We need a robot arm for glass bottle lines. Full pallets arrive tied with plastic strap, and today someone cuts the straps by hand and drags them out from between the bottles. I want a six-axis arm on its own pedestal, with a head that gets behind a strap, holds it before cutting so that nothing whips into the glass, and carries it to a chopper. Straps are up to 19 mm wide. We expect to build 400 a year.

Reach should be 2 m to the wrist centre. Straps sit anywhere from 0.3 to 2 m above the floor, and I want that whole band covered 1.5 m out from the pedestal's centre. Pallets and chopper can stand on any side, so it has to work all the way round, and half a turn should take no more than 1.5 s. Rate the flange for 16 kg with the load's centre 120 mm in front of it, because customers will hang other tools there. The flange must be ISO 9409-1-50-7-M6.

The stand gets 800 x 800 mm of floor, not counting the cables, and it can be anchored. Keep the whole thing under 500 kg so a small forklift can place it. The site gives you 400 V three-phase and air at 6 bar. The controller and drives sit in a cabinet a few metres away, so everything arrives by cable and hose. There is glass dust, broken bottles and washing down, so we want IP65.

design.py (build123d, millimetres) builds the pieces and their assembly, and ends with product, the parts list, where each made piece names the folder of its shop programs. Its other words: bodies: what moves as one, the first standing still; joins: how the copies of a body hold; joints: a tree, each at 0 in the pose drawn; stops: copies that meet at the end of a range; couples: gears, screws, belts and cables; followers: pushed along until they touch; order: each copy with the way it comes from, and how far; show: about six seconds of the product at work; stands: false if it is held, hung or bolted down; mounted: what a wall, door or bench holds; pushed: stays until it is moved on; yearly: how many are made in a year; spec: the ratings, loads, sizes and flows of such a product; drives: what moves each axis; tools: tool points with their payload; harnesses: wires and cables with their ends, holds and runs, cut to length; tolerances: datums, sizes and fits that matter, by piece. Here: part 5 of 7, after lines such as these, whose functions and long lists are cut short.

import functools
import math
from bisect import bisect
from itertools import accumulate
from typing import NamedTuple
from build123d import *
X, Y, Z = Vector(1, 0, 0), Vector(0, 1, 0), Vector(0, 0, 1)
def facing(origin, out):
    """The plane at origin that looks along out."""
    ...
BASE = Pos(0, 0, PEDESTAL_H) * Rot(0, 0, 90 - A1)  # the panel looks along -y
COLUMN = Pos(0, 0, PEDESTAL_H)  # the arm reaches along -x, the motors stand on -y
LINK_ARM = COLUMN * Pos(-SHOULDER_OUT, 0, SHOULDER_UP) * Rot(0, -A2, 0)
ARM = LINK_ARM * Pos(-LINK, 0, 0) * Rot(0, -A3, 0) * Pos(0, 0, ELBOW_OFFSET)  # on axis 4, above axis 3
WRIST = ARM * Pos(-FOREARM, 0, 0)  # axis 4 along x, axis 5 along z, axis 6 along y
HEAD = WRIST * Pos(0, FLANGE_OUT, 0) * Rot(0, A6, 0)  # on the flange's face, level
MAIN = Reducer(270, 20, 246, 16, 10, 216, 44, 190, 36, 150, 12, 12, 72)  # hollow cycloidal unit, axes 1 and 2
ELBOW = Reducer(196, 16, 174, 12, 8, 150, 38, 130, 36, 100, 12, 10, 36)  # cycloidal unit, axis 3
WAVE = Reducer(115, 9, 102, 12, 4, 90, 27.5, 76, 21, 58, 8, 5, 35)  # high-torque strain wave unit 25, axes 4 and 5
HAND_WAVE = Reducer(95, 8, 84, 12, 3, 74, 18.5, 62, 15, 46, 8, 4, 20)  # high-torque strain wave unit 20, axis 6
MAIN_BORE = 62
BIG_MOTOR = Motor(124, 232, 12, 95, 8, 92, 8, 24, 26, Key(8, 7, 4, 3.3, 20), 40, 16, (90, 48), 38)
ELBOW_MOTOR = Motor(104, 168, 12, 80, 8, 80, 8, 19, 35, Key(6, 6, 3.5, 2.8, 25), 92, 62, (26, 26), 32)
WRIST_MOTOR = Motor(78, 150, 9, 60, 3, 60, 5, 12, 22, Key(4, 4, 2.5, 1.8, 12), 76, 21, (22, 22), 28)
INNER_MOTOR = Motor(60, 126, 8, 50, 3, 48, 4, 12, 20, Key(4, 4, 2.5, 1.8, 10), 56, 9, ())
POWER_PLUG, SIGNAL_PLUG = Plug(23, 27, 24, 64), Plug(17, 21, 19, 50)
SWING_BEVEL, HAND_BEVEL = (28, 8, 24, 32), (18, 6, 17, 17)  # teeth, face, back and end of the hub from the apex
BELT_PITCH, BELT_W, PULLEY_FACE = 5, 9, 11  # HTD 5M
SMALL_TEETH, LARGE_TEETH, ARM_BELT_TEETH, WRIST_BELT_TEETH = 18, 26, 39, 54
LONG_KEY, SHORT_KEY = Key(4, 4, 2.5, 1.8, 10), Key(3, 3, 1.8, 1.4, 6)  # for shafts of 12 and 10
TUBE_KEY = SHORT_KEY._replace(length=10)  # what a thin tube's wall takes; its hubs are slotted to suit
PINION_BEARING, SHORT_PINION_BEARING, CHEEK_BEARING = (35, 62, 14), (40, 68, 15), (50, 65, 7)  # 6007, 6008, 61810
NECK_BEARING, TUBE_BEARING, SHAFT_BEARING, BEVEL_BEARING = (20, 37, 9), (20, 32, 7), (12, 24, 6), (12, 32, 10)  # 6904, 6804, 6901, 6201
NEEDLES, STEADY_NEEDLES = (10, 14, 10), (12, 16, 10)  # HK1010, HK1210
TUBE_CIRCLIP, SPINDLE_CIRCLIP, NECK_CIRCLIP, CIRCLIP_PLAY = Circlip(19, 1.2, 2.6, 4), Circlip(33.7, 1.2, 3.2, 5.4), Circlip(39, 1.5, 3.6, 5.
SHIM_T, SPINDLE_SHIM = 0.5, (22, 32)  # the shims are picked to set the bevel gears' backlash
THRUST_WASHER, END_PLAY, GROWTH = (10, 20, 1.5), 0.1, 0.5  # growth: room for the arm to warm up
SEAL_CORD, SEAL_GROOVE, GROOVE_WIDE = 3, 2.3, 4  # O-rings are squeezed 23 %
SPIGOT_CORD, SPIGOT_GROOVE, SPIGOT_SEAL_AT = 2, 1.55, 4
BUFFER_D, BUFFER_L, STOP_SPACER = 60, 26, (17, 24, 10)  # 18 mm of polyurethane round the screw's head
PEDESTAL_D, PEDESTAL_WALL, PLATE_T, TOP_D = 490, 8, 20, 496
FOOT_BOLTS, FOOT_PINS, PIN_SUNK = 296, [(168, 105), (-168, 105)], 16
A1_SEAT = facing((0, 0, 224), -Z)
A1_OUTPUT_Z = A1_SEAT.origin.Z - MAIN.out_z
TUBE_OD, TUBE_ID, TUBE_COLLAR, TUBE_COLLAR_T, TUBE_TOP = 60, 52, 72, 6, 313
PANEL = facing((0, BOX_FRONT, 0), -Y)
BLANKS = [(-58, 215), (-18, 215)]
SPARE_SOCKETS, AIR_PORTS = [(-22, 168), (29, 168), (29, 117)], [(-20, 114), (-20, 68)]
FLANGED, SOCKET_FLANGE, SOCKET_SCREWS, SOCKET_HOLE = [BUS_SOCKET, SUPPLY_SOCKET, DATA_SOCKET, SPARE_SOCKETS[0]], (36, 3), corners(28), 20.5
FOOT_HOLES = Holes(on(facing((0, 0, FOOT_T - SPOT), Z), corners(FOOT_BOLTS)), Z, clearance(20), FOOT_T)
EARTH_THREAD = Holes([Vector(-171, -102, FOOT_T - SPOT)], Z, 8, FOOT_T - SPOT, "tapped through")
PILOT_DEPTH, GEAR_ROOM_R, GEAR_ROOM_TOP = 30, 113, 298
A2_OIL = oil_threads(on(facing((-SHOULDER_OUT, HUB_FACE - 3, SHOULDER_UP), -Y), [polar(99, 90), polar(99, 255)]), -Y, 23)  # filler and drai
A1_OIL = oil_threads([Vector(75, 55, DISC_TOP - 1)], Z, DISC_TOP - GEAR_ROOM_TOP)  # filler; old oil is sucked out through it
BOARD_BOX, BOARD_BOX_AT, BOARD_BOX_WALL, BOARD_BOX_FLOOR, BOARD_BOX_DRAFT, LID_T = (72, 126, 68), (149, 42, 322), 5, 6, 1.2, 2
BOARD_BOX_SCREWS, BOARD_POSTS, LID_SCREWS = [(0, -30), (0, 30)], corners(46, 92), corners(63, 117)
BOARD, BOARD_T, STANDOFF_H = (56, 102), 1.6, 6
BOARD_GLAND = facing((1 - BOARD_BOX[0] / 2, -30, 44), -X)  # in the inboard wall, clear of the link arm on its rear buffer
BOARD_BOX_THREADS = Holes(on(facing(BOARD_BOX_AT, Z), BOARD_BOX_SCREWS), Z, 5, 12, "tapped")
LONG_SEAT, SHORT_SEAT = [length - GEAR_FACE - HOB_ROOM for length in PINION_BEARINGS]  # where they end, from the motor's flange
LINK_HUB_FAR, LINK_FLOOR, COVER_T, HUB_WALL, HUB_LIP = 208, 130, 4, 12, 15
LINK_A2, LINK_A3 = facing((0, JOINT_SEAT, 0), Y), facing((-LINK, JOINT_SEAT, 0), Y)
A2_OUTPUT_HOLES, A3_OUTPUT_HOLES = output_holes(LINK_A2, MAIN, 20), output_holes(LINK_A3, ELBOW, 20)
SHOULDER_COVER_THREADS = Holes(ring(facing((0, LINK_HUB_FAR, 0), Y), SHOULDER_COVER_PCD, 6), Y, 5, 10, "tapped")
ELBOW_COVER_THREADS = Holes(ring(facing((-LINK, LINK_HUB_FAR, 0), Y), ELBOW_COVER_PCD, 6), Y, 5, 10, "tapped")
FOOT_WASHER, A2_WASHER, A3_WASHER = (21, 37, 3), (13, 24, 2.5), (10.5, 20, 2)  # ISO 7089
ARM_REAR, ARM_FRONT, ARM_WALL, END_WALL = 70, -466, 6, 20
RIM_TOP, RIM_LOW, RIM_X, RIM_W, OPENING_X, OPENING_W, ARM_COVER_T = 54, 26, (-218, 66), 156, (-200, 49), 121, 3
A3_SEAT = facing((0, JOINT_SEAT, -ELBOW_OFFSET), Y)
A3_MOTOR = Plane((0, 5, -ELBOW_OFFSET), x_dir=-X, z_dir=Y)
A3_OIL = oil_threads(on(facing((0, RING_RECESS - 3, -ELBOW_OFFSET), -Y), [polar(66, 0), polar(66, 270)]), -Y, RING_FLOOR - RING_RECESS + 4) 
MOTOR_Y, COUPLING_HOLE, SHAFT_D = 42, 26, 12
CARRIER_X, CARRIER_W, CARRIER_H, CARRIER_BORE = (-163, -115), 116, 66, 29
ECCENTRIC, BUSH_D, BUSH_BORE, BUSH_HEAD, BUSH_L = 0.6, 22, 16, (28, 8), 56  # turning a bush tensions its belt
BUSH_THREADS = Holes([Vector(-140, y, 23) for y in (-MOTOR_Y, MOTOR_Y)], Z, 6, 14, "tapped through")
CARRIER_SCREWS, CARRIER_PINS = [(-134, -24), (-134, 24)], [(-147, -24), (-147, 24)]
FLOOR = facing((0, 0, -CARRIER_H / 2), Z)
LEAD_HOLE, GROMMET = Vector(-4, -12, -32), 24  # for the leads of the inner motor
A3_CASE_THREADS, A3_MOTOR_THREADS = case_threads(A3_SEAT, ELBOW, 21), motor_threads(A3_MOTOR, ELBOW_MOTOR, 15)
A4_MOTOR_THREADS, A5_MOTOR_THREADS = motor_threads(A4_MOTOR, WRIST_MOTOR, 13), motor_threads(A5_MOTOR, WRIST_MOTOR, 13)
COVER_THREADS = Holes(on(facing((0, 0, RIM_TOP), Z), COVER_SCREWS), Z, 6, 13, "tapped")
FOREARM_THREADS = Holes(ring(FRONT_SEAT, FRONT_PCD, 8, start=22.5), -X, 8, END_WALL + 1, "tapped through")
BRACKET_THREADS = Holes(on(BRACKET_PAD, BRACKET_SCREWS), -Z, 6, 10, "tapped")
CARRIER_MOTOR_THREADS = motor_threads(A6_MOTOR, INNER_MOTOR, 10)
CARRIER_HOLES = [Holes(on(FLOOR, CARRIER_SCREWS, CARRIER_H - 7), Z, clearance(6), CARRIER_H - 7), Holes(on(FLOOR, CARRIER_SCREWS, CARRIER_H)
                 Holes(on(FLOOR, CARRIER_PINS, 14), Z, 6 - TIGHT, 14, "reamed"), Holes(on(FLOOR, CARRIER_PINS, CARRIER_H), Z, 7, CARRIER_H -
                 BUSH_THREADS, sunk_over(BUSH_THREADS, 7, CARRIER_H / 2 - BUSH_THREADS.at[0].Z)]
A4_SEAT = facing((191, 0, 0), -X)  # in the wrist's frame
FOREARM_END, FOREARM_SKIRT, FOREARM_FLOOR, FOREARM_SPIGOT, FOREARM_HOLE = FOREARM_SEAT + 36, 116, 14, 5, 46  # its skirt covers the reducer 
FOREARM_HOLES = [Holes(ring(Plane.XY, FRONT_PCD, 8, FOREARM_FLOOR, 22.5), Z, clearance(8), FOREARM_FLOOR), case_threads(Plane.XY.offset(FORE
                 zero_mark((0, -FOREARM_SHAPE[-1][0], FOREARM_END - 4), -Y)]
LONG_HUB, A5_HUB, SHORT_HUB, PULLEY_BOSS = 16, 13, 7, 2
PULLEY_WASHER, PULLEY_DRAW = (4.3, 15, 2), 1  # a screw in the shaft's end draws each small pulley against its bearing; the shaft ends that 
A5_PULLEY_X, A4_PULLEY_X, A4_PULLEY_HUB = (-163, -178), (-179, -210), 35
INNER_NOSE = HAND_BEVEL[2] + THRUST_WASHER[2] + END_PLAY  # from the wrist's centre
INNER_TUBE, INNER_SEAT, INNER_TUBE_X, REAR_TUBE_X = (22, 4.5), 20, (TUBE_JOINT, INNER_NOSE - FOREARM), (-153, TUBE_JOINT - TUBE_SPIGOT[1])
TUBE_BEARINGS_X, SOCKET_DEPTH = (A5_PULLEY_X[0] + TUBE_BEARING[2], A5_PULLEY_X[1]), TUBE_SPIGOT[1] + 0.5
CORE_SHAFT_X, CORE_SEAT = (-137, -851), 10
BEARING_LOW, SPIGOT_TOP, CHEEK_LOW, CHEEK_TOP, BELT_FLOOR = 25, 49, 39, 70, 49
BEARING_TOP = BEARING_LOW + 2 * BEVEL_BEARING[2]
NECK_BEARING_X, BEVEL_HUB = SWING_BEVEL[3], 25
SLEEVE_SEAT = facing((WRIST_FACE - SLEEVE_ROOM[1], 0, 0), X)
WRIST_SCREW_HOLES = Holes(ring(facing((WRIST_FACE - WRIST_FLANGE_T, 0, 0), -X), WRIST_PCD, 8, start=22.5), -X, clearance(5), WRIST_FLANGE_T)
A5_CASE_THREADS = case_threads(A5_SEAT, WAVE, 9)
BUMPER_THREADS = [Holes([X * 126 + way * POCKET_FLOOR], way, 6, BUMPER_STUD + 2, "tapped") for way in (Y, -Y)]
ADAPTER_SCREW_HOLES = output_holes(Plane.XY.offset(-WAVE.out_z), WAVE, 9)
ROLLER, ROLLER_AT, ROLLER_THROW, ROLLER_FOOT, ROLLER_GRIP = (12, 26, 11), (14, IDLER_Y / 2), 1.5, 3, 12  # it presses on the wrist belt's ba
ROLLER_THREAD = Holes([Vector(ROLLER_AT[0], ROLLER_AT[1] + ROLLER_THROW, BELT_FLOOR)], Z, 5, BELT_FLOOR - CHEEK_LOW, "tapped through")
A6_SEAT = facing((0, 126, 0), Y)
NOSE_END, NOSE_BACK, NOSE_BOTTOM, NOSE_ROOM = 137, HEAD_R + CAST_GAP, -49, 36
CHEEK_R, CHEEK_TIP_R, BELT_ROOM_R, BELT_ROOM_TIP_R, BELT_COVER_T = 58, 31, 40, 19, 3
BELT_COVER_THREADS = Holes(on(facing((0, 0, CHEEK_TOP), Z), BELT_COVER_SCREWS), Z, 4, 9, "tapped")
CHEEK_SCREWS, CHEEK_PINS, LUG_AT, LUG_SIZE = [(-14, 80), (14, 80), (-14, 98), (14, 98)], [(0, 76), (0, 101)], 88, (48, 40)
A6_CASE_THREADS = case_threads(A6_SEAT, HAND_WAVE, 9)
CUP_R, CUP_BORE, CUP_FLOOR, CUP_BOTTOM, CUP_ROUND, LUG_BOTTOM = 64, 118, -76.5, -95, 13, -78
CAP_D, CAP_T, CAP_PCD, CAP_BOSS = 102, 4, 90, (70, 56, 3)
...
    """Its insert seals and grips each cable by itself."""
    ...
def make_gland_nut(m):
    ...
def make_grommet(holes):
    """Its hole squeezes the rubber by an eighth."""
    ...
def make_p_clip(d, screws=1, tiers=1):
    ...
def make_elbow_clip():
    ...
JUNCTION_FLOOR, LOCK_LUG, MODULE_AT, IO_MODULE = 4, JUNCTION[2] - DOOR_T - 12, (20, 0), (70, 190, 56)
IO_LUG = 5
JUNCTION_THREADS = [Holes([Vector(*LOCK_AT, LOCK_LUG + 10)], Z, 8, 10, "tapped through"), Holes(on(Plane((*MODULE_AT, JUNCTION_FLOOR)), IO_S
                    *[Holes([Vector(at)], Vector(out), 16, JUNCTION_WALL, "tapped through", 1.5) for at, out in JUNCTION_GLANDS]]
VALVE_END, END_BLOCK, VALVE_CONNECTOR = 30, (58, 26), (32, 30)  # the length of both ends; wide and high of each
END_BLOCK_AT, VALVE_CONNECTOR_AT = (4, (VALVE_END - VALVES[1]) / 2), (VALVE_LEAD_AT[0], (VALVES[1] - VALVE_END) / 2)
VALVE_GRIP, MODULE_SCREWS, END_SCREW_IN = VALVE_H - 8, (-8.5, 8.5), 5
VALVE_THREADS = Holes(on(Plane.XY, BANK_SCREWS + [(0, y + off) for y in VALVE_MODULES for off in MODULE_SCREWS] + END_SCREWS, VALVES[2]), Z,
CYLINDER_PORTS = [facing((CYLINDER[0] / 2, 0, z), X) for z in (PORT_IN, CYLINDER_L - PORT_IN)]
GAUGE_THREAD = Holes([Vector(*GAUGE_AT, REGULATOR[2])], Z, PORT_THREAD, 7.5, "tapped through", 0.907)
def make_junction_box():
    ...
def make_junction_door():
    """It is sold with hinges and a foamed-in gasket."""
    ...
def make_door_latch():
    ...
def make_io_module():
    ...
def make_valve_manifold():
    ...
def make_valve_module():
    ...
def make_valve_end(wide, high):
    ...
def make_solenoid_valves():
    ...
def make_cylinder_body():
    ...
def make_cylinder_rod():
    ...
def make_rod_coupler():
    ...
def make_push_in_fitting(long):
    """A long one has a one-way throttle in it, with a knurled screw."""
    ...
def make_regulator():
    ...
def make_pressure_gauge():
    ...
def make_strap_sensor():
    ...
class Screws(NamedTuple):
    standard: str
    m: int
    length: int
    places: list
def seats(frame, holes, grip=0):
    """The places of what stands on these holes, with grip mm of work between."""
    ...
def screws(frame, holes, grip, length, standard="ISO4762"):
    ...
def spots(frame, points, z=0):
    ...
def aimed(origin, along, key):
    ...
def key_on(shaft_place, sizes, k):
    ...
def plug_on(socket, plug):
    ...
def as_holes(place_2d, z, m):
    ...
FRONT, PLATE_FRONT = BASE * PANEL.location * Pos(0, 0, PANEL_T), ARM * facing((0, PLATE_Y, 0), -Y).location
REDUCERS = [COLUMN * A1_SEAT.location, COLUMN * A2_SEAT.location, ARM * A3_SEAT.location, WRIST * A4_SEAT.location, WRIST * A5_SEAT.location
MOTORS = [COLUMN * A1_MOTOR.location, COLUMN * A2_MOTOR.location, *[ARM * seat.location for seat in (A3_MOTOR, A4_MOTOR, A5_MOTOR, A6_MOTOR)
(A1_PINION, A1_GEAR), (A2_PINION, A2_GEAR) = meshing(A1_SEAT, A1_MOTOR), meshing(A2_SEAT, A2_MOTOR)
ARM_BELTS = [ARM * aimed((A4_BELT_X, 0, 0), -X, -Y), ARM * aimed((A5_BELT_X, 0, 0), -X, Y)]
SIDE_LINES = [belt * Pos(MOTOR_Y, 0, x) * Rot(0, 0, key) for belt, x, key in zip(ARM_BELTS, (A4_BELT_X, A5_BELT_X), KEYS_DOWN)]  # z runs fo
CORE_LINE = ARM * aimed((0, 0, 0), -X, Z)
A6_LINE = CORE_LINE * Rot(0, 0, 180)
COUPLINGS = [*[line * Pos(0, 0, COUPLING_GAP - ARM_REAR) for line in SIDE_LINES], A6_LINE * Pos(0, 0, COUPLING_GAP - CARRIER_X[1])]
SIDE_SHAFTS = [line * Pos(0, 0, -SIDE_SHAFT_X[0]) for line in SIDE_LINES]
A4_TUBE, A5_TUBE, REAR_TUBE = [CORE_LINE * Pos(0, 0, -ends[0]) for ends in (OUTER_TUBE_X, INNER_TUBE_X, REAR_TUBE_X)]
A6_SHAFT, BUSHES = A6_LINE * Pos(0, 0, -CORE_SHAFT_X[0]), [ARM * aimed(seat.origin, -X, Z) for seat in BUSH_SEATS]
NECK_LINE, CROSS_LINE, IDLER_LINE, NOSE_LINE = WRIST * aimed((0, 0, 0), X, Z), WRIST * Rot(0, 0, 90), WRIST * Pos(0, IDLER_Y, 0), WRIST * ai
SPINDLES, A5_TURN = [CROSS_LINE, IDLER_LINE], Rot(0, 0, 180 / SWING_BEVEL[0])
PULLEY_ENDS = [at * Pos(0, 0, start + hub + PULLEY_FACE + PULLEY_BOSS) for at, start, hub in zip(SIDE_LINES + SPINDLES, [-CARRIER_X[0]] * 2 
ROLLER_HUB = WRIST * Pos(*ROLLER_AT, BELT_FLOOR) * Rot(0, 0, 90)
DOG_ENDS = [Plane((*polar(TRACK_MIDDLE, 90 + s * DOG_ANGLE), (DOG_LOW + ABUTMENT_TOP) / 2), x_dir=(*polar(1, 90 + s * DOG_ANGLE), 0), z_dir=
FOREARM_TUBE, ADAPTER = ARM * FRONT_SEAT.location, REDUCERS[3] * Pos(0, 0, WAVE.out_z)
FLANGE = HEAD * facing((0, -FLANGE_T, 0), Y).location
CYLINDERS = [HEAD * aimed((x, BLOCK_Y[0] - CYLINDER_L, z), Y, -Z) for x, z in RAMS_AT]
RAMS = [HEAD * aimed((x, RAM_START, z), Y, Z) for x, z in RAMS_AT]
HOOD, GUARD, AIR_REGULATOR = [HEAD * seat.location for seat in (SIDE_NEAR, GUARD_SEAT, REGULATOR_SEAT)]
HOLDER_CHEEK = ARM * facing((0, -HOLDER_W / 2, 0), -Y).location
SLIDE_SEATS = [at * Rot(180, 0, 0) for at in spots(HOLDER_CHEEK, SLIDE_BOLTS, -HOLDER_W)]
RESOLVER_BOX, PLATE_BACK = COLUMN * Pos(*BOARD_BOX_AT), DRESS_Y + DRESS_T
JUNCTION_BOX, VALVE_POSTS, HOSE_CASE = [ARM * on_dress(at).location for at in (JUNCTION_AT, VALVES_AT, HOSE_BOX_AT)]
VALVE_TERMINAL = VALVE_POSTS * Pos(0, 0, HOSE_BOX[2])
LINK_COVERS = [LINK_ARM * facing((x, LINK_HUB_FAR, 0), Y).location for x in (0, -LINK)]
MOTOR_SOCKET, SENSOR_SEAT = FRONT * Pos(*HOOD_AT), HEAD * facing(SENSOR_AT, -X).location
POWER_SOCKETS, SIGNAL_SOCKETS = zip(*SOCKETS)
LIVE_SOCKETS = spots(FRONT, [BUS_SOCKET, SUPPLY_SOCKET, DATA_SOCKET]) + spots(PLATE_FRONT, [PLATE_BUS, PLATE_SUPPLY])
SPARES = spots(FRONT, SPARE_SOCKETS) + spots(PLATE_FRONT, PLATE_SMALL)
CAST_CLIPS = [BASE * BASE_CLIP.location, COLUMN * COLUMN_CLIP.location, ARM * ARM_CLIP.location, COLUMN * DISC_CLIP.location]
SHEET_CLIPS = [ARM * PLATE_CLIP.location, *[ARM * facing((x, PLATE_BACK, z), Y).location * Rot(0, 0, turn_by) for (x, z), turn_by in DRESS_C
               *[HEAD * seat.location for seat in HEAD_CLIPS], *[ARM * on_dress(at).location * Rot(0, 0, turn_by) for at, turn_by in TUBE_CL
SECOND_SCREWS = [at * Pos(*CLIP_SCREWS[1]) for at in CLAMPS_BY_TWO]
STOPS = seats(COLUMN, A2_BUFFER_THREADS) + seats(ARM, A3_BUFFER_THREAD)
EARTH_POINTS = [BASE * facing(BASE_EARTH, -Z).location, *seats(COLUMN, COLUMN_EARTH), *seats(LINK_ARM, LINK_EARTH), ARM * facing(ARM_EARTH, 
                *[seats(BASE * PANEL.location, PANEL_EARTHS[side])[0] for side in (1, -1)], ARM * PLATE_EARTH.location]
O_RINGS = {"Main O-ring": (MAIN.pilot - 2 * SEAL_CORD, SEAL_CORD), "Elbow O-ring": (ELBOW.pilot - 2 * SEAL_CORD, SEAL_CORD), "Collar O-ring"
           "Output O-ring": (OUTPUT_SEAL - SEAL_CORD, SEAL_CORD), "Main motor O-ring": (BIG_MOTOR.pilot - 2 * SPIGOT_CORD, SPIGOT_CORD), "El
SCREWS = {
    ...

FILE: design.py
    "Stop screw": Screws("ISO4762", 16, 30, [at * Pos(0, 0, STOP_SPACER[2]) for at in STOPS]),
    "Resolver box screw": screws(COLUMN, BOARD_BOX_THREADS, BOARD_BOX_FLOOR, 16),
    "Board screw": screws(RESOLVER_BOX, as_holes(BOARD_POSTS, BOARD_BOX_FLOOR + STANDOFF_H, 3), BOARD_T, 6),
    "Resolver lid screw": screws(RESOLVER_BOX, LID_THREADS, LID_T, 8, "ISO7380"),
    "Shoulder cover screw": screws(LINK_ARM, SHOULDER_COVER_THREADS, COVER_T, 12, "ISO7380"),
    "Elbow cover screw": screws(LINK_ARM, ELBOW_COVER_THREADS, COVER_T, 12, "ISO7380"),
    "A3 case screw": screws(ARM, A3_CASE_THREADS, ELBOW.flange, 35),
    "A3 output screw": screws(LINK_ARM, A3_OUTPUT_HOLES, A3_WASHER[2], 40),
    "A3 motor screw": screws(ARM, A3_MOTOR_THREADS, ELBOW_MOTOR.flange, 25),
    "A4 motor screw": screws(ARM, A4_MOTOR_THREADS, WRIST_MOTOR.flange, 20),
    "A5 motor screw": screws(ARM, A5_MOTOR_THREADS, WRIST_MOTOR.flange, 20),
    "A6 motor screw": screws(ARM, CARRIER_MOTOR_THREADS, INNER_MOTOR.flange, 16),
    "Coupling set screw, thread lock": Screws("ISO4026", 4, 4, [seats(at, SET_SCREW_THREAD)[0] for at in COUPLINGS]),
    "Carrier screw": screws(ARM, CARRIER_HOLES[0], 0, 70),
    "Bush set screw, thread lock": screws(ARM, BUSH_THREADS, BUSH_R - ECCENTRIC + 12 - BUSH_THREADS.at[0].Z, 12, "ISO4026"),
    "Arm cover screw": screws(ARM, COVER_THREADS, ARM_COVER_T + DRESS_T, 20),
    "Forearm screw": screws(ARM, FOREARM_THREADS, FOREARM_FLOOR, 30),
    "A4 case screw": screws(FOREARM_TUBE, FOREARM_HOLES[1], WAVE.flange, 16),
    "A4 output screw": screws(ADAPTER, ADAPTER_SCREW_HOLES, 0, 20),
    "Wrist screw": screws(WRIST, WRIST_SCREW_HOLES, 0, 25),
    "Neck sleeve screw, thread lock": screws(NECK_LINE, SLEEVE_HOLES, 0, 12),
    "Pulley screw, thread lock": Screws("ISO7380", 4, 12, [at * Pos(0, 0, PULLEY_WASHER[2]) for at in PULLEY_ENDS]),
    "Roller screw, thread lock": screws(WRIST, ROLLER_THREAD, ROLLER_GRIP, 20),
    "A5 case screw": screws(WRIST, A5_CASE_THREADS, WAVE.flange, 16),
    "A5 output screw": screws(WRIST, A5_OUTPUT_HOLES, 0, 20),
    "Cheek screw": screws(WRIST, CHEEK_SCREW_HOLES, 0, 35),
    "Cheek cap screw": screws(WRIST, CAP_THREADS, CAP_T, 10, "ISO7380"),
    "Belt cover screw": screws(WRIST, BELT_COVER_THREADS, BELT_COVER_T, 10, "ISO7380"),
    "A6 case screw": screws(WRIST, A6_CASE_THREADS, HAND_WAVE.flange, 16),
    "A6 output screw": screws(FLANGE, FLANGE_SCREW_HOLES, 0, 16),
    "Head screw": screws(HEAD, HEAD_SCREW_HOLES, 0, 45),
    "Side plate screw": screws(HEAD, SIDE_THREADS, SIDE_T, 16),
    "Block screw": screws(HEAD, BLOCK_THREADS, SIDE_T, 16),
    "Cylinder screw": screws(HEAD, CYLINDER_SCREW_HOLES, 0, 20),
    "Tie screw": screws(HEAD, TIE_HOLES, 0, 100),
    "Nose bar screw": screws(HEAD, BAR_SCREW_HOLES, 0, 16),
    "Toe screw": screws(HEAD, TOE_SCREW_HOLES, 0, 16),
    "Brace screw": Screws("ISO7380", 5, 12, [at for holes in BRACE_THREADS for at in seats(HEAD, holes, BRACE_T)]),
    "Knife guide screw, thread lock": screws(HEAD, KNIFE_GUIDE_THREAD, -1.2, 20, "ISO4026"),
    "Sensor screw": screws(SENSOR_SEAT, as_holes(SENSOR_SCREWS, SENSOR[0], 3), 0, 20),
    "Regulator screw": screws(AIR_REGULATOR, as_holes(REGULATOR_SCREWS, REGULATOR[2], 4), 0, 50),
    "Hood screw": screws(HOOD, HOOD_SCREW_HOLES, 0, 12, "ISO7380"),
    "Guard screw": screws(GUARD, GUARD_SCREW_HOLES, 0, 8, "ISO7380"),
    "Holder foot screw": screws(ARM, SADDLE_SCREW_HOLES, 0, 30),
    "Holder bolt": screws(HOLDER_CHEEK, as_holes(SLIDE_BOLTS + SADDLE_BOLTS, HOLDER_T, 6), 0, 70),
    "Junction box screw": screws(JUNCTION_BOX, as_holes(JUNCTION_SCREWS, JUNCTION_FLOOR, 6), 0, 10),
    "Module screw": screws(JUNCTION_BOX, JUNCTION_THREADS[1], IO_LUG, 8),
    "Valve screw": screws(VALVE_TERMINAL, as_holes(VALVE_SCREWS, VALVES[2], 5), 0, 25),
    "Solenoid screw": screws(VALVE_TERMINAL, VALVE_THREADS, VALVE_GRIP, 25),
    "Hose box screw": screws(HOSE_CASE, HOSE_BOX_SCREW_HOLES, 0, 45),
    "Hose lid screw": screws(HOSE_CASE, HOSE_LID_THREADS, HOSE_LID_T, 8, "ISO7380"),
    "Connector plate screw, thread lock": screws(ARM, BRACKET_THREADS, PLATE_SHEET, 12),

    "Long clip screw, thread lock": Screws("ISO4762", 5, 12, [at * Pos(0, 0, CLIP_FOOT) for at in CAST_CLIPS + SECOND_SCREWS[:1]]),
    "Short clip screw, thread lock": Screws("ISO4762", 5, 8, [at * Pos(0, 0, CLIP_FOOT) for at in SHEET_CLIPS + SECOND_SCREWS[1:]]),
}

PLACES = {
    **{name: lot.places for name, lot in SCREWS.items()},
    # pedestal and base
    "Floor plate": [Pos(0, 0, 0)],
    "Pedestal tube": [Pos(0, 0, PLATE_T)],
    "Top plate": [BASE * Pos(0, 0, -PLATE_T)],
    "Foot dowel": spots(BASE, FOOT_PINS[:1], -PIN_SUNK),
    "Foot diamond pin": spots(BASE, FOOT_PINS[1:], -PIN_SUNK),
    "Foot washer": seats(BASE, FOOT_HOLES),
    "Base": [BASE],
    "Earth stud": seats(BASE, EARTH_THREAD, LUG_T),
    "Bonding stud": [at * Pos(0, 0, LUG_T) for at in EARTH_POINTS[:4]],
    "Panel earth stud": [at * Pos(0, 0, LUG_T) for at in EARTH_POINTS[4:]],
    "Collar O-ring": [BASE * Pos(0, 0, A1_OUTPUT_Z - SEAL_GROOVE / 2)],
    "Panel gasket": [BASE * PANEL_SEAL.floor.location],
    "Cable tube": [BASE * Pos(0, 0, A1_OUTPUT_Z - TUBE_COLLAR_T)],
    "Cable bush": [BASE * Pos(0, 0, TUBE_TOP)],
    "Trailing stop": [BASE],
    "Stop pad": [BASE * end_face.location for end_face in DOG_ENDS],
    "Media panel": [BASE * PANEL.location],
    "Motor panel": [BASE * PANEL.location],
    "Blanking plug": spots(FRONT, BLANKS),
    "Flange socket": spots(FRONT, FLANGED),
    "Panel socket": spots(PLATE_FRONT, [PLATE_BUS, PLATE_SUPPLY, *PLATE_SMALL]) + spots(FRONT, SPARE_SOCKETS[1:]),
    "Large socket": spots(PLATE_FRONT, PLATE_LARGE),
    "Large cap": spots(PLATE_FRONT, PLATE_LARGE, LARGE_FLANGE),
    "Socket cap": [at * Pos(0, 0, PANEL_FLANGE) for at in SPARES],
    "Panel plug": [at * Pos(0, 0, PANEL_FLANGE) for at in LIVE_SOCKETS],
    "Air inlet": spots(FRONT, AIR_PORTS[:1]),
    "Air fitting": spots(FRONT, AIR_PORTS[1:]) + spots(PLATE_FRONT, [PLATE_AIR]),
    "Air plug": [FRONT * facing((*AIR_PORTS[1], -PANEL_BACK), -Z).location],
    "Motor socket": [MOTOR_SOCKET],
    "Motor cable hood": [MOTOR_SOCKET],
    # column, with the drives of axes 1 and 2
    "Rotating column": [COLUMN],
    "Main reducer case": REDUCERS[:2],
    "Main reducer output": [BASE * A1_SEAT.location, LINK_ARM * LINK_A2.location],
    "Main reducer centre gear": [A1_GEAR, A2_GEAR],
    "Main O-ring": [at * Pos(0, 0, SEAL_AT) for at in REDUCERS[:2]],
    "Tube seal": [COLUMN * Pos(0, 0, GEAR_ROOM_TOP)],
    "Oil plug": seats(COLUMN, A1_OIL) + seats(COLUMN, A2_OIL) + seats(ARM, A3_OIL),
    "Stop spacer": STOPS,
    "Stop buffer": STOPS,
    "Main motor O-ring": [at * Pos(0, 0, SPIGOT_SEAL_AT) for at in MOTORS[:2]],
    "Main motor": MOTORS[:2],
    "Main motor brake": MOTORS[:2],
    "Main motor resolver": MOTORS[:2],
    "Main motor rotor": [A1_PINION, A2_PINION],
    "Long pinion": [A1_PINION],
    "Short pinion": [A2_PINION],
    **{f"Pinion bearing {part} ring": [A1_PINION * Pos(0, 0, LONG_SEAT - PINION_BEARING[2])] for part in ("inner", "outer")},
    **{f"Short pinion bearing {part} ring": [A2_PINION * Pos(0, 0, SHORT_SEAT - SHORT_PINION_BEARING[2])] for part in ("inner", "outer")},
    "Power socket": POWER_SOCKETS,
    "Power plug": [plug_on(at, POWER_PLUG) for at in POWER_SOCKETS],
    "Small socket": SIGNAL_SOCKETS,
    "Small plug": [plug_on(at, SIGNAL_PLUG) for at in SIGNAL_SOCKETS],
    "Resolver box": [RESOLVER_BOX],
    "Resolver box gland": [RESOLVER_BOX * BOARD_GLAND.location],
    "Standoff": spots(RESOLVER_BOX, BOARD_POSTS, BOARD_BOX_FLOOR),
    "Resolver board": [RESOLVER_BOX * Pos(0, 0, BOARD_BOX_FLOOR + STANDOFF_H) * Rot(0, 0, 180)],  # its end without headers lies under the gland
    "Lid gasket": [RESOLVER_BOX * LID_SEAL.floor.location],
    "Resolver lid": [RESOLVER_BOX * Pos(0, 0, BOARD_BOX[2])],
    # link arm
    "Link arm": [LINK_ARM],
    "A2 washer": seats(LINK_ARM, A2_OUTPUT_HOLES),
    "A3 washer": seats(LINK_ARM, A3_OUTPUT_HOLES),
    "Output O-ring": [LINK_ARM * OUTPUT_FACE.offset(-SEAL_GROOVE / 2).location],
    "Shoulder gasket": [LINK_ARM * SHOULDER_SEAL.floor.location],
    "Elbow gasket": [LINK_ARM * ELBOW_SEAL.floor.location],
    "Shoulder cover": LINK_COVERS[:1],
    "Elbow cover": LINK_COVERS[1:],
    "Conduit gland": [at * Pos(0, 0, COVER_T) for at in LINK_COVERS],
    "Conduit gland nut": LINK_COVERS,
    # arm housing, with the drives of axes 3 to 6
    "Arm housing": [ARM],
    "Arm gasket": [ARM * ARM_SEAL.floor.location],
    "Arm cover": [ARM * Pos(0, 0, RIM_TOP)],
    "Elbow reducer case": [REDUCERS[2]],
    "Elbow reducer output": [LINK_ARM * LINK_A3.location],
    "Elbow reducer input": [ARM * aimed(A3_SEAT.origin, Y, A3_MOTOR.x_dir)],
    "Elbow O-ring": [REDUCERS[2] * Pos(0, 0, SEAL_AT)],
    "Elbow motor O-ring": [MOTORS[2] * Pos(0, 0, SPIGOT_SEAL_AT)],
    **{f"Elbow motor{part}": [MOTORS[2]] for part in ("", " rotor", " brake", " resolver")},
    **{f"Wrist motor{part}": MOTORS[3:5] for part in ("", " brake", " resolver")},
    "Wrist motor rotor": [line * Pos(0, 0, -ARM_REAR) for line in SIDE_LINES],
    **{f"Inner motor{part}": [MOTORS[5]] for part in ("", " brake", " resolver")},
    "Inner motor rotor": [A6_LINE * Pos(0, 0, -CARRIER_X[1])],
    "Drive carrier": [ARM],
    "Carrier dowel": spots(ARM, CARRIER_PINS, FLOOR.origin.Z - 8),
    "Long coupling": COUPLINGS[:2],
    "Short coupling": COUPLINGS[2:],
    "Connecting shaft": SIDE_SHAFTS,
    "Eccentric bush": BUSHES,
    **{f"Shaft bearing {part} ring": [line * Pos(0, 0, -CARRIER_X[0] - SHAFT_BEARING[2]) for line in SIDE_LINES] for part in ("inner", "outer")},
    "Motor pulley": [SIDE_LINES[0] * Pos(0, 0, -CARRIER_X[0])],
    "A5 motor pulley": [PULLEY_ENDS[1] * Rot(180, 0, 0)],
    "Arm belt": ARM_BELTS,
    "A4 pulley": [CORE_LINE * Pos(0, 0, -A4_PULLEY_X[0])],
    "A5 pulley": [CORE_LINE * Pos(0, 0, -A5_PULLEY_X[0])],
    **{f"Tube bearing {part} ring": [CORE_LINE * Pos(0, 0, -x) for x in TUBE_BEARINGS_X] for part in ("inner", "outer")},
    "Tube circlip": [CORE_LINE * Pos(0, 0, -TUBE_BEARINGS_X[0] - TUBE_CIRCLIP.t)],
    "A4 tube": [A4_TUBE],
    "A5 tube": [A5_TUBE],
    "A5 rear tube": [REAR_TUBE],
    "Steady bearing": [A5_TUBE * Pos(0, 0, SOCKET_DEPTH)],
    "A6 shaft": [A6_SHAFT],
    "Long key": [*[key_on(at, SIDE_SHAFT, k) for at in SIDE_SHAFTS for k in (0, 1)], key_on(A6_SHAFT, CORE_SHAFT, 0), *[key_on(at, BEVEL_SPINDLE, 1) for at in SPINDLES]],
    "Tube key": [*[key_on(A4_TUBE, OUTER_SHAFT, k) for k in (0, 1)], key_on(REAR_TUBE, REAR_SHAFT, 0), key_on(A5_TUBE, INNER_SHAFT, 0)],
    "Short key": [key_on(A6_SHAFT, CORE_SHAFT, 1), *[key_on(at, BEVEL_SPINDLE, 0) for at in SPINDLES]],
    "Forearm tube": [FOREARM_TUBE],
    # wrist
    "A4 reducer case": [REDUCERS[3]],
    "A4 reducer output": [REDUCERS[3]],
    "A4 wave generator": [WRIST * aimed(A4_SEAT.origin, -X, Z)],
    "Wrist adapter": [ADAPTER],
    "Wrist body": [WRIST],
    "Wrist bumper": [seats(WRIST, holes)[0] for holes in BUMPER_THREADS],
    "Neck sleeve": [NECK_LINE],
    "Neck shim": [NECK_LINE * Pos(0, 0, SLEEVE_SEAT.origin.X)],
    "Neck circlip": [NECK_LINE * Pos(0, 0, NECK_BEARING_X - NECK_CIRCLIP.t)],
    **{f"Neck bearing {part} ring": [NECK_LINE * Pos(0, 0, NECK_BEARING_X)] for part in ("inner", "outer")},
    "Needle bearing": [NECK_LINE * Pos(0, 0, INNER_NOSE)],
    "Thrust washer": [NECK_LINE * Pos(0, 0, HAND_BEVEL[2])],
    "A5 drive bevel gear": [NECK_LINE],
    "A5 driven bevel gear": [WRIST * facing((0, 0, 0), -Z).location * A5_TURN],
    "Small bevel gear": [NECK_LINE * Rot(0, 0, 180), *SPINDLES, NOSE_LINE],
    "A5 reducer case": [REDUCERS[4]],
    "A5 reducer output": [REDUCERS[4]],
    "A5 wave generator": [REDUCERS[4] * A5_TURN],
    "Bevel spindle": SPINDLES,
    **{f"Spindle bearing {part} ring": [at * Pos(0, 0, BEARING_LOW + k * BEVEL_BEARING[2]) for at in SPINDLES for k in (0, 1)] for part in ("inner", "outer")},
    "Spindle shim": [at * Pos(0, 0, z) for at in SPINDLES for z in (BEARING_LOW - SHIM_T, BEARING_TOP)],
    "Spindle circlip": [at * Pos(0, 0, BEARING_TOP + SHIM_T) for at in SPINDLES],
    "Roller hub": [ROLLER_HUB],
    "Tension roller": [ROLLER_HUB * Pos(0, 0, ROLLER_FOOT)],
    "Wrist pulley": [CROSS_LINE * Pos(0, 0, BEARING_TOP)],
    "Idler pulley": [IDLER_LINE * Pos(0, 0, BEARING_TOP)],
    "Pulley washer": PULLEY_ENDS,
    "Wrist belt": [CROSS_LINE * Pos(0, 0, BEARING_TOP + SHORT_HUB + PULLEY_FACE / 2)],
    **{f"Cheek bearing {part} ring": [WRIST * Pos(0, 0, CHEEK_LOW)] for part in ("inner", "outer")},
    "Swing housing": [WRIST],
    "Belt gasket": [WRIST * BELT_SEAL.floor.location],
    "Belt cover": [WRIST * Pos(0, 0, CHEEK_TOP)],
    "Drive cheek": [WRIST],
    "Cheek dowel": spots(WRIST, CHEEK_PINS, NOSE_BOTTOM - 8),
    "Cheek cap": [WRIST * facing((0, 0, CUP_BOTTOM), -Z).location],
    "A6 reducer case": [REDUCERS[5]],
    "A6 reducer output": [FLANGE * Pos(0, 0, -HAND_WAVE.out_z)],
    "A6 wave generator": [WRIST * aimed(A6_SEAT.origin, Y, Z)],
    "Tool flange": [FLANGE],
    "Flange dowel": spots(FLANGE, FLANGE_PLACES[:1], FLANGE_T - 8),
    # strap head
    "Head plate": [HEAD],
    "Side plate": [HEAD * SIDE_PLATE.location],
    "Guide block": [HEAD],
    "Cylinder block": [HEAD],
    "Head brace": [HEAD * Pos(0, 0, HEAD_Z[1])],
    "Nose bar": [HEAD],
    "Air cylinder": CYLINDERS,
    "Cylinder rod": CYLINDERS,
    "Rod coupler": [at * Pos(0, 0, CYLINDER_L + ROD_OUT) for at in CYLINDERS],
    "Push-in fitting": [CYLINDERS[0] * port.location for port in CYLINDER_PORTS],
    "Flow control": [CYLINDERS[1] * port.location * Rot(0, 0, 180) for port in CYLINDER_PORTS],
    "Pressure regulator": [AIR_REGULATOR],
    "Pressure gauge": seats(AIR_REGULATOR, GAUGE_THREAD),
    "Clamp jaw": RAMS[:1],
    "Strap knife": RAMS[1:],
    "Strap foot": [HEAD],
    "Head dowel": spots(HEAD, BAR_PINS, BAR_Z[0] - 8) + [HEAD * facing((x, TOE_Y - 8, z), Y).location for x, z in TOE_PINS],
    "Strap sensor": [SENSOR_SEAT],
    "Hood post": spots(HOOD, HOOD_POSTS),
    "Head hood": [HOOD],
    "Tube guard": [GUARD],
    # conduit holder
    "Holder foot": [ARM],
    "Holder cheek": [HOLDER_CHEEK],
    "Slide block": [ARM],
    "Slide washer": SLIDE_SEATS,
    "Holder nut": [at * Pos(0, 0, SLIDE_WASHER[2]) for at in SLIDE_SEATS] + [at * Rot(180, 0, 0) for at in spots(HOLDER_CHEEK, SADDLE_BOLTS, -HOLDER_W)],
    # dress
    "Carrier plate": [ARM * DRESS.location],
    "Junction box": [JUNCTION_BOX],
    "Junction box door": [JUNCTION_BOX],
    "Door latch": [JUNCTION_BOX * Pos(*LOCK_AT, JUNCTION[2] + 5)],
    "Cable gland": [JUNCTION_BOX * facing(at, out).location for at, out in JUNCTION_GLANDS],
    "Fieldbus module": [JUNCTION_BOX * Pos(*MODULE_AT, JUNCTION_FLOOR)],
    "Valve manifold": [VALVE_TERMINAL],
    "Valve module": spots(VALVE_TERMINAL, [(0, y) for y in VALVE_MODULES], VALVES[2]),
    "Valve end block": [VALVE_TERMINAL * Pos(*END_BLOCK_AT, VALVES[2])],
    "Valve connector": [VALVE_TERMINAL * Pos(*VALVE_CONNECTOR_AT, VALVES[2])],
    "Valve post": spots(VALVE_POSTS, VALVE_SCREWS[:2]),
    "Solenoid valves": [VALVE_TERMINAL * Pos(0, VALVE_BANK_AT, VALVES[2])],
    "Hose box": [HOSE_CASE],
    "Hose box lid": [HOSE_CASE * HOSE_LID_SEAT.location],
    "Connector plate": [ARM * PLATE.location],
    "Trunk clip": CAST_CLIPS[:1],
    "Branch clip": CAST_CLIPS[2:] + SHEET_CLIPS[6:7],
    "Head clip": SHEET_CLIPS[5:6],
    "Elbow clip": SHEET_CLIPS[:1],
    "Twin clip": SHEET_CLIPS[7:],
    "Conduit clip": CAST_CLIPS[1:2] + SHEET_CLIPS[1:5],
    "Lead bush": [ARM * facing(LEAD_HOLE - Z * 14.6, -Z).location],
    "Grommet": [HOSE_CASE * HOSE_INLET.location],
}


def placed(name, piece):
    return [at * piece for at in PLACES[name]]


def fitted(name):
    return placed(name, make_screw(*SCREWS[name][:3]))


if __name__ == "__main__":
    assembly = Compound(children=[
        *placed("Floor plate", make_floor_plate()),  # Floor plate
        *placed("Pedestal tube", make_pedestal_tube()),  # Pedestal tube
        *placed("Top plate", make_top_plate()),  # Top plate
        *placed("Foot dowel", make_dowel(12, 40)),  # Foot dowel
        *placed("Foot diamond pin", make_foot_diamond_pin()),  # Foot diamond pin
        *placed("Foot washer", make_washer(FOOT_WASHER)),  # Foot washer
        *placed("Base", make_base()),  # Base
        *placed("Earth stud", make_earth_stud(8, 12)),  # Earth stud
        *placed("Bonding stud", make_earth_stud(5, 10)),  # Bonding stud
        *placed("Panel earth stud", make_earth_stud(4, 5)),  # Panel earth stud
        *placed("Collar O-ring", make_o_ring(*O_RINGS["Collar O-ring"])),  # Collar O-ring
        *placed("Panel gasket", make_panel_gasket()),  # Panel gasket
        *placed("Cable tube", make_cable_tube()),  # Cable tube
        *placed("Cable bush", make_cable_bush()),  # Cable bush
        *placed("Trailing stop", make_trailing_stop()),  # Trailing stop
        *placed("Stop pad", make_stop_pad()),  # Stop pad
        *placed("Media panel", make_media_panel()),  # Media panel
        *placed("Motor panel", make_motor_panel()),  # Motor panel
        *placed("Blanking plug", make_blanking_plug()),  # Blanking plug
        *placed("Panel socket", make_panel_socket()),  # Panel socket
        *placed("Flange socket", make_flange_socket()),  # Flange socket
        *placed("Socket cap", make_socket_cap()),  # Socket cap
        *placed("Large socket", make_large_socket()),  # Large socket
        *placed("Large cap", make_large_cap()),  # Large cap
        *placed("Panel plug", make_plug(SIGNAL_PLUG)),  # Panel plug
        *placed("Air inlet", make_bulkhead_fitting()),  # Air inlet
        *placed("Air fitting", make_bulkhead_fitting()),  # Air fitting
        *placed("Air plug", make_air_plug()),  # Air plug
        *placed("Motor socket", make_motor_socket()),  # Motor socket
        *placed("Motor cable hood", make_motor_hood()),  # Motor cable hood
        *placed("Rotating column", make_column()),  # Rotating column
        *placed("Main reducer case", make_reducer_case(MAIN)),  # Main reducer case
        *placed("Main reducer output", make_reducer_output(MAIN, MAIN_BORE)),  # Main reducer output
        *placed("Main reducer centre gear", make_centre_gear()),  # Main reducer centre gear
        *placed("Main O-ring", make_o_ring(*O_RINGS["Main O-ring"])),  # Main O-ring
        *placed("Tube seal", make_tube_seal()),  # Tube seal
        *placed("Oil plug", make_oil_plug()),  # Oil plug
        *placed("Stop spacer", make_stop_spacer()),  # Stop spacer
        *placed("Stop buffer", make_stop_buffer()),  # Stop buffer
        *placed("Main motor O-ring", make_o_ring(*O_RINGS["Main motor O-ring"])),  # Main motor O-ring
        *placed("Main motor", make_motor_case(BIG_MOTOR)),  # Main motor
        *placed("Main motor brake", make_motor_brake(BIG_MOTOR)),  # Main motor brake
        *placed("Main motor resolver", make_motor_resolver(BIG_MOTOR)),  # Main motor resolver
        *placed("Main motor rotor", make_motor_rotor(BIG_MOTOR)),  # Main motor rotor
        *placed("Long pinion", make_long_pinion()),  # Long pinion
        *placed("Short pinion", make_short_pinion()),  # Short pinion
        *placed("Pinion bearing inner ring", make_inner_ring(PINION_BEARING)),  # Pinion bearing inner ring
        *placed("Pinion bearing outer ring", make_outer_ring(PINION_BEARING)),  # Pinion bearing outer ring
        *placed("Short pinion bearing inner ring", make_inner_ring(SHORT_PINION_BEARING)),  # Short pinion bearing inner ring
        *placed("Short pinion bearing outer ring", make_outer_ring(SHORT_PINION_BEARING)),  # Short pinion bearing outer ring
        *placed("Power socket", make_angled_socket(POWER_PLUG)),  # Power socket
        *placed("Power plug", make_plug(POWER_PLUG)),  # Power plug
        *placed("Small socket", make_angled_socket(SIGNAL_PLUG)),  # Small socket
        *placed("Small plug", make_plug(SIGNAL_PLUG)),  # Small plug
        *placed("Resolver box", make_resolver_box()),  # Resolver box
        *placed("Resolver box gland", make_box_gland()),  # Resolver box gland
        *placed("Standoff", make_standoff(3, 5.5, STANDOFF_H)),  # Standoff
        *placed("Resolver board", make_resolver_board()),  # Resolver board
        *placed("Lid gasket", make_lid_gasket()),  # Lid gasket
        *placed("Resolver lid", make_resolver_lid()),  # Resolver lid
        *placed("Link arm", make_link_arm()),  # Link arm
        *placed("A2 washer", make_washer(A2_WASHER)),  # A2 washer
        *placed("A3 washer", make_washer(A3_WASHER)),  # A3 washer
        *placed("Output O-ring", make_o_ring(*O_RINGS["Output O-ring"])),  # Output O-ring
        *placed("Shoulder gasket", make_shoulder_gasket()),  # Shoulder gasket
        *placed("Elbow gasket", make_elbow_gasket()),  # Elbow gasket
        *placed("Shoulder cover", make_shoulder_cover()),  # Shoulder cover
        *placed("Elbow cover", make_elbow_cover()),  # Elbow cover

        *placed("Conduit gland", make_gland(*CONDUIT_GLAND)),  # Conduit gland
        *placed("Conduit gland nut", make_gland_nut(CONDUIT_GLAND[0])),  # Conduit gland nut
        *placed("Arm housing", make_arm_housing()),  # Arm housing
        *placed("Arm gasket", make_arm_gasket()),  # Arm gasket
        *placed("Arm cover", make_arm_cover()),  # Arm cover
        *placed("Elbow reducer case", make_reducer_case(ELBOW)),  # Elbow reducer case
        *placed("Elbow reducer output", make_reducer_output(ELBOW, 0)),  # Elbow reducer output
        *placed("Elbow reducer input", make_elbow_input()),  # Elbow reducer input
        *placed("Elbow O-ring", make_o_ring(*O_RINGS["Elbow O-ring"])),  # Elbow O-ring
        *placed("Elbow motor O-ring", make_o_ring(*O_RINGS["Elbow motor O-ring"])),  # Elbow motor O-ring
        *placed("Elbow motor", make_motor_case(ELBOW_MOTOR)),  # Elbow motor
        *placed("Elbow motor rotor", make_motor_rotor(ELBOW_MOTOR)),  # Elbow motor rotor
        *placed("Elbow motor brake", make_motor_brake(ELBOW_MOTOR)),  # Elbow motor brake
        *placed("Elbow motor resolver", make_motor_resolver(ELBOW_MOTOR)),  # Elbow motor resolver
        *placed("Wrist motor", make_motor_case(WRIST_MOTOR)),  # Wrist motor
        *placed("Wrist motor brake", make_motor_brake(WRIST_MOTOR)),  # Wrist motor brake
        *placed("Wrist motor resolver", make_motor_resolver(WRIST_MOTOR)),  # Wrist motor resolver
        *placed("Wrist motor rotor", make_motor_rotor(WRIST_MOTOR)),  # Wrist motor rotor
        *placed("Inner motor", make_motor_case(INNER_MOTOR)),  # Inner motor
        *placed("Inner motor brake", make_motor_brake(INNER_MOTOR)),  # Inner motor brake
        *placed("Inner motor resolver", make_motor_resolver(INNER_MOTOR)),  # Inner motor resolver
        *placed("Inner motor rotor", make_motor_rotor(INNER_MOTOR)),  # Inner motor rotor
        *placed("Drive carrier", make_drive_carrier()),  # Drive carrier
        *placed("Carrier dowel", make_pull_dowel(6, 20)),  # Carrier dowel
        *placed("Long coupling", make_long_coupling()),  # Long coupling
        *placed("Short coupling", make_short_coupling()),  # Short coupling
        *placed("Connecting shaft", make_connecting_shaft()),  # Connecting shaft
        *placed("Eccentric bush", make_eccentric_bush()),  # Eccentric bush
        *placed("Shaft bearing inner ring", make_inner_ring(SHAFT_BEARING)),  # Shaft bearing inner ring
        *placed("Shaft bearing outer ring", make_outer_ring(SHAFT_BEARING)),  # Shaft bearing outer ring
        *placed("Motor pulley", make_small_pulley(LONG_HUB, False)),  # Motor pulley
        *placed("A5 motor pulley", make_small_pulley(A5_HUB, True)),  # A5 motor pulley
        *placed("Arm belt", make_belt(ARM_WHEELS, ARM_BELT_TEETH)),  # Arm belt
        *placed("A4 pulley", make_a4_pulley()),  # A4 pulley
        *placed("A5 pulley", make_a5_pulley()),  # A5 pulley
        *placed("Tube bearing inner ring", make_inner_ring(TUBE_BEARING)),  # Tube bearing inner ring
        *placed("Tube bearing outer ring", make_outer_ring(TUBE_BEARING)),  # Tube bearing outer ring
        *placed("Tube circlip", make_circlip(TUBE_CIRCLIP, False)),  # Tube circlip
        *placed("A4 tube", make_a4_tube()),  # A4 tube
        *placed("A5 tube", make_a5_tube()),  # A5 tube
        *placed("A5 rear tube", make_a5_rear_tube()),  # A5 rear tube
        *placed("Steady bearing", make_needle_bearing(STEADY_NEEDLES)),  # Steady bearing
        *placed("A6 shaft", make_a6_shaft()),  # A6 shaft
        *placed("Long key", make_key(LONG_KEY)),  # Long key
        *placed("Tube key", make_key(TUBE_KEY)),  # Tube key
        *placed("Short key", make_key(SHORT_KEY)),  # Short key
        *placed("Forearm tube", make_forearm_tube()),  # Forearm tube
        *placed("A4 reducer case", make_reducer_case(WAVE)),  # A4 reducer case
        *placed("A4 reducer output", make_reducer_output(WAVE, WAVE_BORE)),  # A4 reducer output
        *placed("A4 wave generator", make_hollow_generator()),  # A4 wave generator
        *placed("Wrist adapter", make_wrist_adapter()),  # Wrist adapter
        *placed("Wrist body", make_wrist_body()),  # Wrist body
        *placed("Wrist bumper", make_wrist_bumper()),  # Wrist bumper
        *placed("Neck sleeve", make_neck_sleeve()),  # Neck sleeve
        *placed("Neck shim", make_neck_shim()),  # Neck shim
        *placed("Neck circlip", make_circlip(NECK_CIRCLIP, True)),  # Neck circlip
        *placed("Neck bearing inner ring", make_inner_ring(NECK_BEARING)),  # Neck bearing inner ring
        *placed("Neck bearing outer ring", make_outer_ring(NECK_BEARING)),  # Neck bearing outer ring
        *placed("Needle bearing", make_needle_bearing(NEEDLES)),  # Needle bearing
        *placed("Thrust washer", make_washer(THRUST_WASHER)),  # Thrust washer
        *placed("A5 drive bevel gear", make_bevel_gear(SWING_BEVEL, INNER_SEAT, TUBE_KEY)),  # A5 drive bevel gear
        *placed("A5 driven bevel gear", make_bevel_gear(SWING_BEVEL, SHAFT_D, LONG_KEY)),  # A5 driven bevel gear
        *placed("Small bevel gear", make_bevel_gear(HAND_BEVEL, CORE_SEAT, SHORT_KEY)),  # Small bevel gear
        *placed("A5 reducer case", make_reducer_case(WAVE)),  # A5 reducer case
        *placed("A5 reducer output", make_reducer_output(WAVE, 0)),  # A5 reducer output
        *placed("A5 wave generator", make_stub_generator(WAVE, A5_INPUT_END, A5_STUB)),  # A5 wave generator
        *placed("Bevel spindle", make_bevel_spindle()),  # Bevel spindle
        *placed("Spindle bearing inner ring", make_inner_ring(BEVEL_BEARING)),  # Spindle bearing inner ring
        *placed("Spindle bearing outer ring", make_outer_ring(BEVEL_BEARING)),  # Spindle bearing outer ring
        *placed("Spindle shim", make_washer((*SPINDLE_SHIM, SHIM_T))),  # Spindle shim
        *placed("Spindle circlip", make_circlip(SPINDLE_CIRCLIP, True)),  # Spindle circlip
        *placed("Roller hub", make_roller_hub()),  # Roller hub
        *placed("Tension roller", make_outer_ring(ROLLER)),  # Tension roller
        *placed("Wrist pulley", make_small_pulley(SHORT_HUB, False)),  # Wrist pulley
        *placed("Idler pulley", make_small_pulley(SHORT_HUB, True)),  # Idler pulley
        *placed("Pulley washer", make_washer(PULLEY_WASHER)),  # Pulley washer
        *placed("Wrist belt", make_belt(WRIST_WHEELS, WRIST_BELT_TEETH)),  # Wrist belt
        *placed("Cheek bearing inner ring", make_inner_ring(CHEEK_BEARING)),  # Cheek bearing inner ring
        *placed("Cheek bearing outer ring", make_outer_ring(CHEEK_BEARING)),  # Cheek bearing outer ring
        *placed("Swing housing", make_swing_housing()),  # Swing housing
        *placed("Belt gasket", make_belt_gasket()),  # Belt gasket
        *placed("Belt cover", make_belt_cover()),  # Belt cover
        *placed("Drive cheek", make_drive_cheek()),  # Drive cheek
        *placed("Cheek dowel", make_dowel(5, 16)),  # Cheek dowel
        *placed("Cheek cap", make_cheek_cap()),  # Cheek cap
        *placed("A6 reducer case", make_reducer_case(HAND_WAVE)),  # A6 reducer case
        *placed("A6 reducer output", make_reducer_output(HAND_WAVE, 0)),  # A6 reducer output
        *placed("A6 wave generator", make_stub_generator(HAND_WAVE, A6_INPUT_END, A6_STUB)),  # A6 wave generator
        *placed("Tool flange", make_tool_flange()),  # Tool flange
        *placed("Flange dowel", make_dowel(6, 20)),  # Flange dowel
        *placed("Head plate", make_head_plate()),  # Head plate
        *placed("Side plate", make_side_plate()),  # Side plate
        *placed("Guide block", make_guide_block()),  # Guide block
        *placed("Cylinder block", make_cylinder_block()),  # Cylinder block
        *placed("Head brace", make_head_brace()),  # Head brace
        *placed("Air cylinder", make_cylinder_body()),  # Air cylinder
        *placed("Cylinder rod", make_cylinder_rod()),  # Cylinder rod
        *placed("Rod coupler", make_rod_coupler()),  # Rod coupler
        *placed("Push-in fitting", make_push_in_fitting(FITTING_L)),  # Push-in fitting
        *placed("Flow control", make_push_in_fitting(THROTTLE_L)),  # Flow control
        *placed("Pressure regulator", make_regulator()),  # Pressure regulator
        *placed("Pressure gauge", make_pressure_gauge()),  # Pressure gauge
        *placed("Nose bar", make_nose_bar()),  # Nose bar
        *placed("Clamp jaw", make_clamp_jaw()),  # Clamp jaw
        *placed("Strap knife", make_strap_knife()),  # Strap knife
        *placed("Strap foot", make_strap_foot()),  # Strap foot
        *placed("Head dowel", make_dowel(4, 16)),  # Head dowel
        *placed("Strap sensor", make_strap_sensor()),  # Strap sensor
        *placed("Head hood", make_head_hood()),  # Head hood
        *placed("Hood post", make_standoff(5, 8, HOOD_SIDE - SHELL_T)),  # Hood post
        *placed("Tube guard", make_tube_guard()),  # Tube guard
        *placed("Holder foot", make_holder_foot()),  # Holder foot
        *placed("Holder cheek", make_holder_cheek()),  # Holder cheek
        *placed("Slide block", make_slide_block()),  # Slide block
        *placed("Slide washer", make_washer(SLIDE_WASHER)),  # Slide washer
        *placed("Holder nut", make_nut()),  # Holder nut
        *placed("Carrier plate", make_carrier_plate()),  # Carrier plate
        *placed("Junction box", make_junction_box()),  # Junction box
        *placed("Junction box door", make_junction_door()),  # Junction box door
        *placed("Door latch", make_door_latch()),  # Door latch
        *placed("Cable gland", make_gland(*SMALL_GLAND)),  # Cable gland
        *placed("Fieldbus module", make_io_module()),  # Fieldbus module
        *placed("Valve manifold", make_valve_manifold()),  # Valve manifold
        *placed("Valve module", make_valve_module()),  # Valve module
        *placed("Valve end block", make_valve_end(*END_BLOCK)),  # Valve end block
        *placed("Valve connector", make_valve_end(*VALVE_CONNECTOR)),  # Valve connector
        *placed("Valve post", make_standoff(5, 8, HOSE_BOX[2])),  # Valve post
        *placed("Solenoid valves", make_solenoid_valves()),  # Solenoid valves
        *placed("Hose box", make_hose_box()),  # Hose box
        *placed("Hose box lid", make_hose_lid()),  # Hose box lid
        *placed("Connector plate", make_connector_plate()),  # Connector plate
        *placed("Trunk clip", make_p_clip(TRUNK_CLIP)),  # Trunk clip
        *placed("Branch clip", make_p_clip(BRANCH_CLIP)),  # Branch clip
        *placed("Head clip", make_p_clip(HEAD_CLIP, 2)),  # Head clip
        *placed("Elbow clip", make_elbow_clip()),  # Elbow clip
        *placed("Twin clip", make_p_clip(BRANCH_CLIP, 1, 2)),  # Twin clip
        *placed("Conduit clip", make_p_clip(CONDUIT_CLIP, 2)),  # Conduit clip
        *placed("Lead bush", make_grommet(LEAD_HOLES)),  # Lead bush
        *placed("Grommet", make_grommet(HOSE_HOLE)),  # Grommet
        *fitted("Foot bolt"),  # Foot bolt
        *fitted("Panel screw"),  # Panel screw
        *fitted("Motor socket screw"),  # Motor socket screw
        *fitted("Flange socket screw"),  # Flange socket screw
        *fitted("Blanking screw"),  # Blanking screw
        *fitted("A1 case screw"),  # A1 case screw
        *fitted("A1 output screw"),  # A1 output screw
        *fitted("A1 motor screw"),  # A1 motor screw
        *fitted("A2 case screw"),  # A2 case screw
        *fitted("A2 output screw"),  # A2 output screw
        *fitted("A2 motor screw"),  # A2 motor screw
        *fitted("Pinion screw, thread lock"),  # Pinion screw, thread lock
        *fitted("Stop screw"),  # Stop screw
        *fitted("Resolver box screw"),  # Resolver box screw
        *fitted("Board screw"),  # Board screw
        *fitted("Resolver lid screw"),  # Resolver lid screw
        *fitted("Shoulder cover screw"),  # Shoulder cover screw
        *fitted("Elbow cover screw"),  # Elbow cover screw
        *fitted("A3 case screw"),  # A3 case screw
        *fitted("A3 output screw"),  # A3 output screw
        *fitted("A3 motor screw"),  # A3 motor screw
        *fitted("A4 motor screw"),  # A4 motor screw
        *fitted("A5 motor screw"),  # A5 motor screw
        *fitted("A6 motor screw"),  # A6 motor screw
        *fitted("Coupling set screw, thread lock"),  # Coupling set screw, thread lock
        *fitted("Carrier screw"),  # Carrier screw
        *fitted("Bush set screw, thread lock"),  # Bush set screw, thread lock
        *fitted("Arm cover screw"),  # Arm cover screw
        *fitted("Forearm screw"),  # Forearm screw
        *fitted("A4 case screw"),  # A4 case screw
        *fitted("A4 output screw"),  # A4 output screw
        *fitted("Wrist screw"),  # Wrist screw
        *fitted("Neck sleeve screw, thread lock"),  # Neck sleeve screw, thread lock
        *fitted("Pulley screw, thread lock"),  # Pulley screw, thread lock
        *fitted("Roller screw, thread lock"),  # Roller screw, thread lock
        *fitted("A5 case screw"),  # A5 case screw
        *fitted("A5 output screw"),  # A5 output screw
        *fitted("Cheek screw"),  # Cheek screw
        *fitted("Cheek cap screw"),  # Cheek cap screw
        *fitted("Belt cover screw"),  # Belt cover screw
        *fitted("A6 case screw"),  # A6 case screw
        *fitted("A6 output screw"),  # A6 output screw
        *fitted("Head screw"),  # Head screw
        *fitted("Side plate screw"),  # Side plate screw
        *fitted("Block screw"),  # Block screw
        *fitted("Tie screw"),  # Tie screw
        *fitted("Nose bar screw"),  # Nose bar screw
        *fitted("Cylinder screw"),  # Cylinder screw
        *fitted("Toe screw"),  # Toe screw
        *fitted("Brace screw"),  # Brace screw
        *fitted("Knife guide screw, thread lock"),  # Knife guide screw, thread lock
        *fitted("Sensor screw"),  # Sensor screw
        *fitted("Regulator screw"),  # Regulator screw
        *fitted("Hood screw"),  # Hood screw
        *fitted("Guard screw"),  # Guard screw
        *fitted("Holder foot screw"),  # Holder foot screw
        *fitted("Holder bolt"),  # Holder bolt
        *fitted("Junction box screw"),  # Junction box screw
        *fitted("Module screw"),  # Module screw
        *fitted("Valve screw"),  # Valve screw
        *fitted("Solenoid screw"),  # Solenoid screw
        *fitted("Hose box screw"),  # Hose box screw
        *fitted("Hose lid screw"),  # Hose lid screw
        *fitted("Connector plate screw, thread lock"),  # Connector plate screw, thread lock
        *fitted("Long clip screw, thread lock"),  # Long clip screw, thread lock
        *fitted("Short clip screw, thread lock"),  # Short clip screw, thread lock
    ])


# ---- The pieces ----
ORANGE, BLACK, NAVY, TAN, LIGHT_GREY = "#ee5a24 paint", "#17181a paint", "#15182a paint", "#a98960 paint", "#d6d6d2 paint"
CAST_AL, BAR_AL, SHEET_AL, IRON, STEEL, TOUGH = "aluminium A356", "aluminium 6061-T6", "aluminium 5052-H32", "ductile iron", "mild steel S235", "alloy steel 42CrMo4"
# The foundry solution treats and ages the aluminium castings to T6 before they are machined; its furnace is not among their steps
MADE = {
    "Floor plate": (STEEL, TAN), "Pedestal tube": (STEEL, TAN), "Top plate": (STEEL, "#b4b6b4 paint"),
    "Base": (IRON, BLACK), "Cable tube": ("steel C45", "ground steel"), "Media panel": (SHEET_AL, BLACK), "Motor panel": (SHEET_AL, BLACK),
    "Rotating column": (IRON, ORANGE), "Long pinion": ("case-hardening steel 16MnCr5", "bright steel"), "Short pinion": ("case-hardening steel 16MnCr5", "bright steel"),
    "Resolver box": (CAST_AL, BLACK), "Resolver lid": (SHEET_AL, "#3a3b40 paint"), "Resolver board": ("FR4", "green"),
    "Link arm": (CAST_AL, ORANGE), "Shoulder cover": (SHEET_AL, ORANGE), "Elbow cover": (SHEET_AL, ORANGE),
    "Arm housing": (CAST_AL, ORANGE), "Arm cover": (SHEET_AL, ORANGE), "Drive carrier": (BAR_AL, "aluminium"), "Forearm tube": (CAST_AL, ORANGE),
    "Long coupling": ("steel C45", "blackened steel"), "Short coupling": ("steel C45", "blackened steel"), "Connecting shaft": (TOUGH, "bright steel"),
    "A4 pulley": ("aluminium 7075-T6", "aluminium"), "A5 pulley": ("aluminium 7075-T6", "aluminium"),
    "A4 tube": (TOUGH, "bright steel"), "A5 tube": (TOUGH, "bright steel"), "A6 shaft": (TOUGH, "bright steel"), "Bevel spindle": (TOUGH, "bright steel"),
    "Wrist adapter": (BAR_AL, ORANGE), "Wrist body": (CAST_AL, ORANGE), "Swing housing": (CAST_AL, ORANGE), "Belt cover": (SHEET_AL, ORANGE),
    "Drive cheek": (CAST_AL, ORANGE), "Cheek cap": (BAR_AL, ORANGE), "Tool flange": (TOUGH, "blackened steel"),
    "Head plate": (BAR_AL, "aluminium"), "Side plate": (SHEET_AL, BLACK), "Guide block": (BAR_AL, "#1b1c1e anodised aluminium"), "Head hood": ("ABS", "#14141c plastic"),
    "Clamp jaw": ("tool steel O1", "blackened steel"), "Strap knife": ("tool steel O1", "blackened steel"), "Strap foot": ("alloy steel 42CrMo4", "nickel"),
    "Carrier plate": (SHEET_AL, NAVY), "Hose box": (CAST_AL, "aluminium"), "Hose box lid": (SHEET_AL, BLACK), "Connector plate": (SHEET_AL, BLACK),
    **{f"{name} gasket": ("foam", "black rubber") for name in ("Panel", "Lid", "Shoulder", "Elbow", "Arm", "Belt")},  # closed-cell EPDM
    "Trailing stop": ("steel C45", "blackened steel"), "Eccentric bush": ("steel C45", "bright steel"), "A5 rear tube": (TOUGH, "bright steel"), "Neck sleeve": ("steel C45", "bright steel"),
    "Neck shim": ("stainless steel 304", "stainless steel"), "Cylinder block": (BAR_AL, "aluminium"), "Head brace": (SHEET_AL, "aluminium"),
    "Nose bar": (BAR_AL, "aluminium"), "Tube guard": ("ABS", "black plastic"), "Holder foot": (BAR_AL, "aluminium"), "Holder cheek": (SHEET_AL, BLACK), "Slide block": ("acetal (POM)", "black plastic"),
}


def tapped(*patterns):
    return [{"male": False, "d": h.d, "pitch": h.pitch, "from": list(p), "to": list(p - h.out * h.depth)} for h in patterns for p in h.at]


def thread(d, pitch, start, end, male=True):
    ends = [list(v) if isinstance(v, tuple) else [0, 0, v] for v in (start, end)]
    return {"male": male, "d": d, "pitch": pitch, "from": ends[0], "to": ends[1]}


def bought(name, material, finish, grams, threads=()):
    return {"bought": name, "material": material, "finish": finish, "grams": grams, **({"threads": list(threads)} if threads else {})}
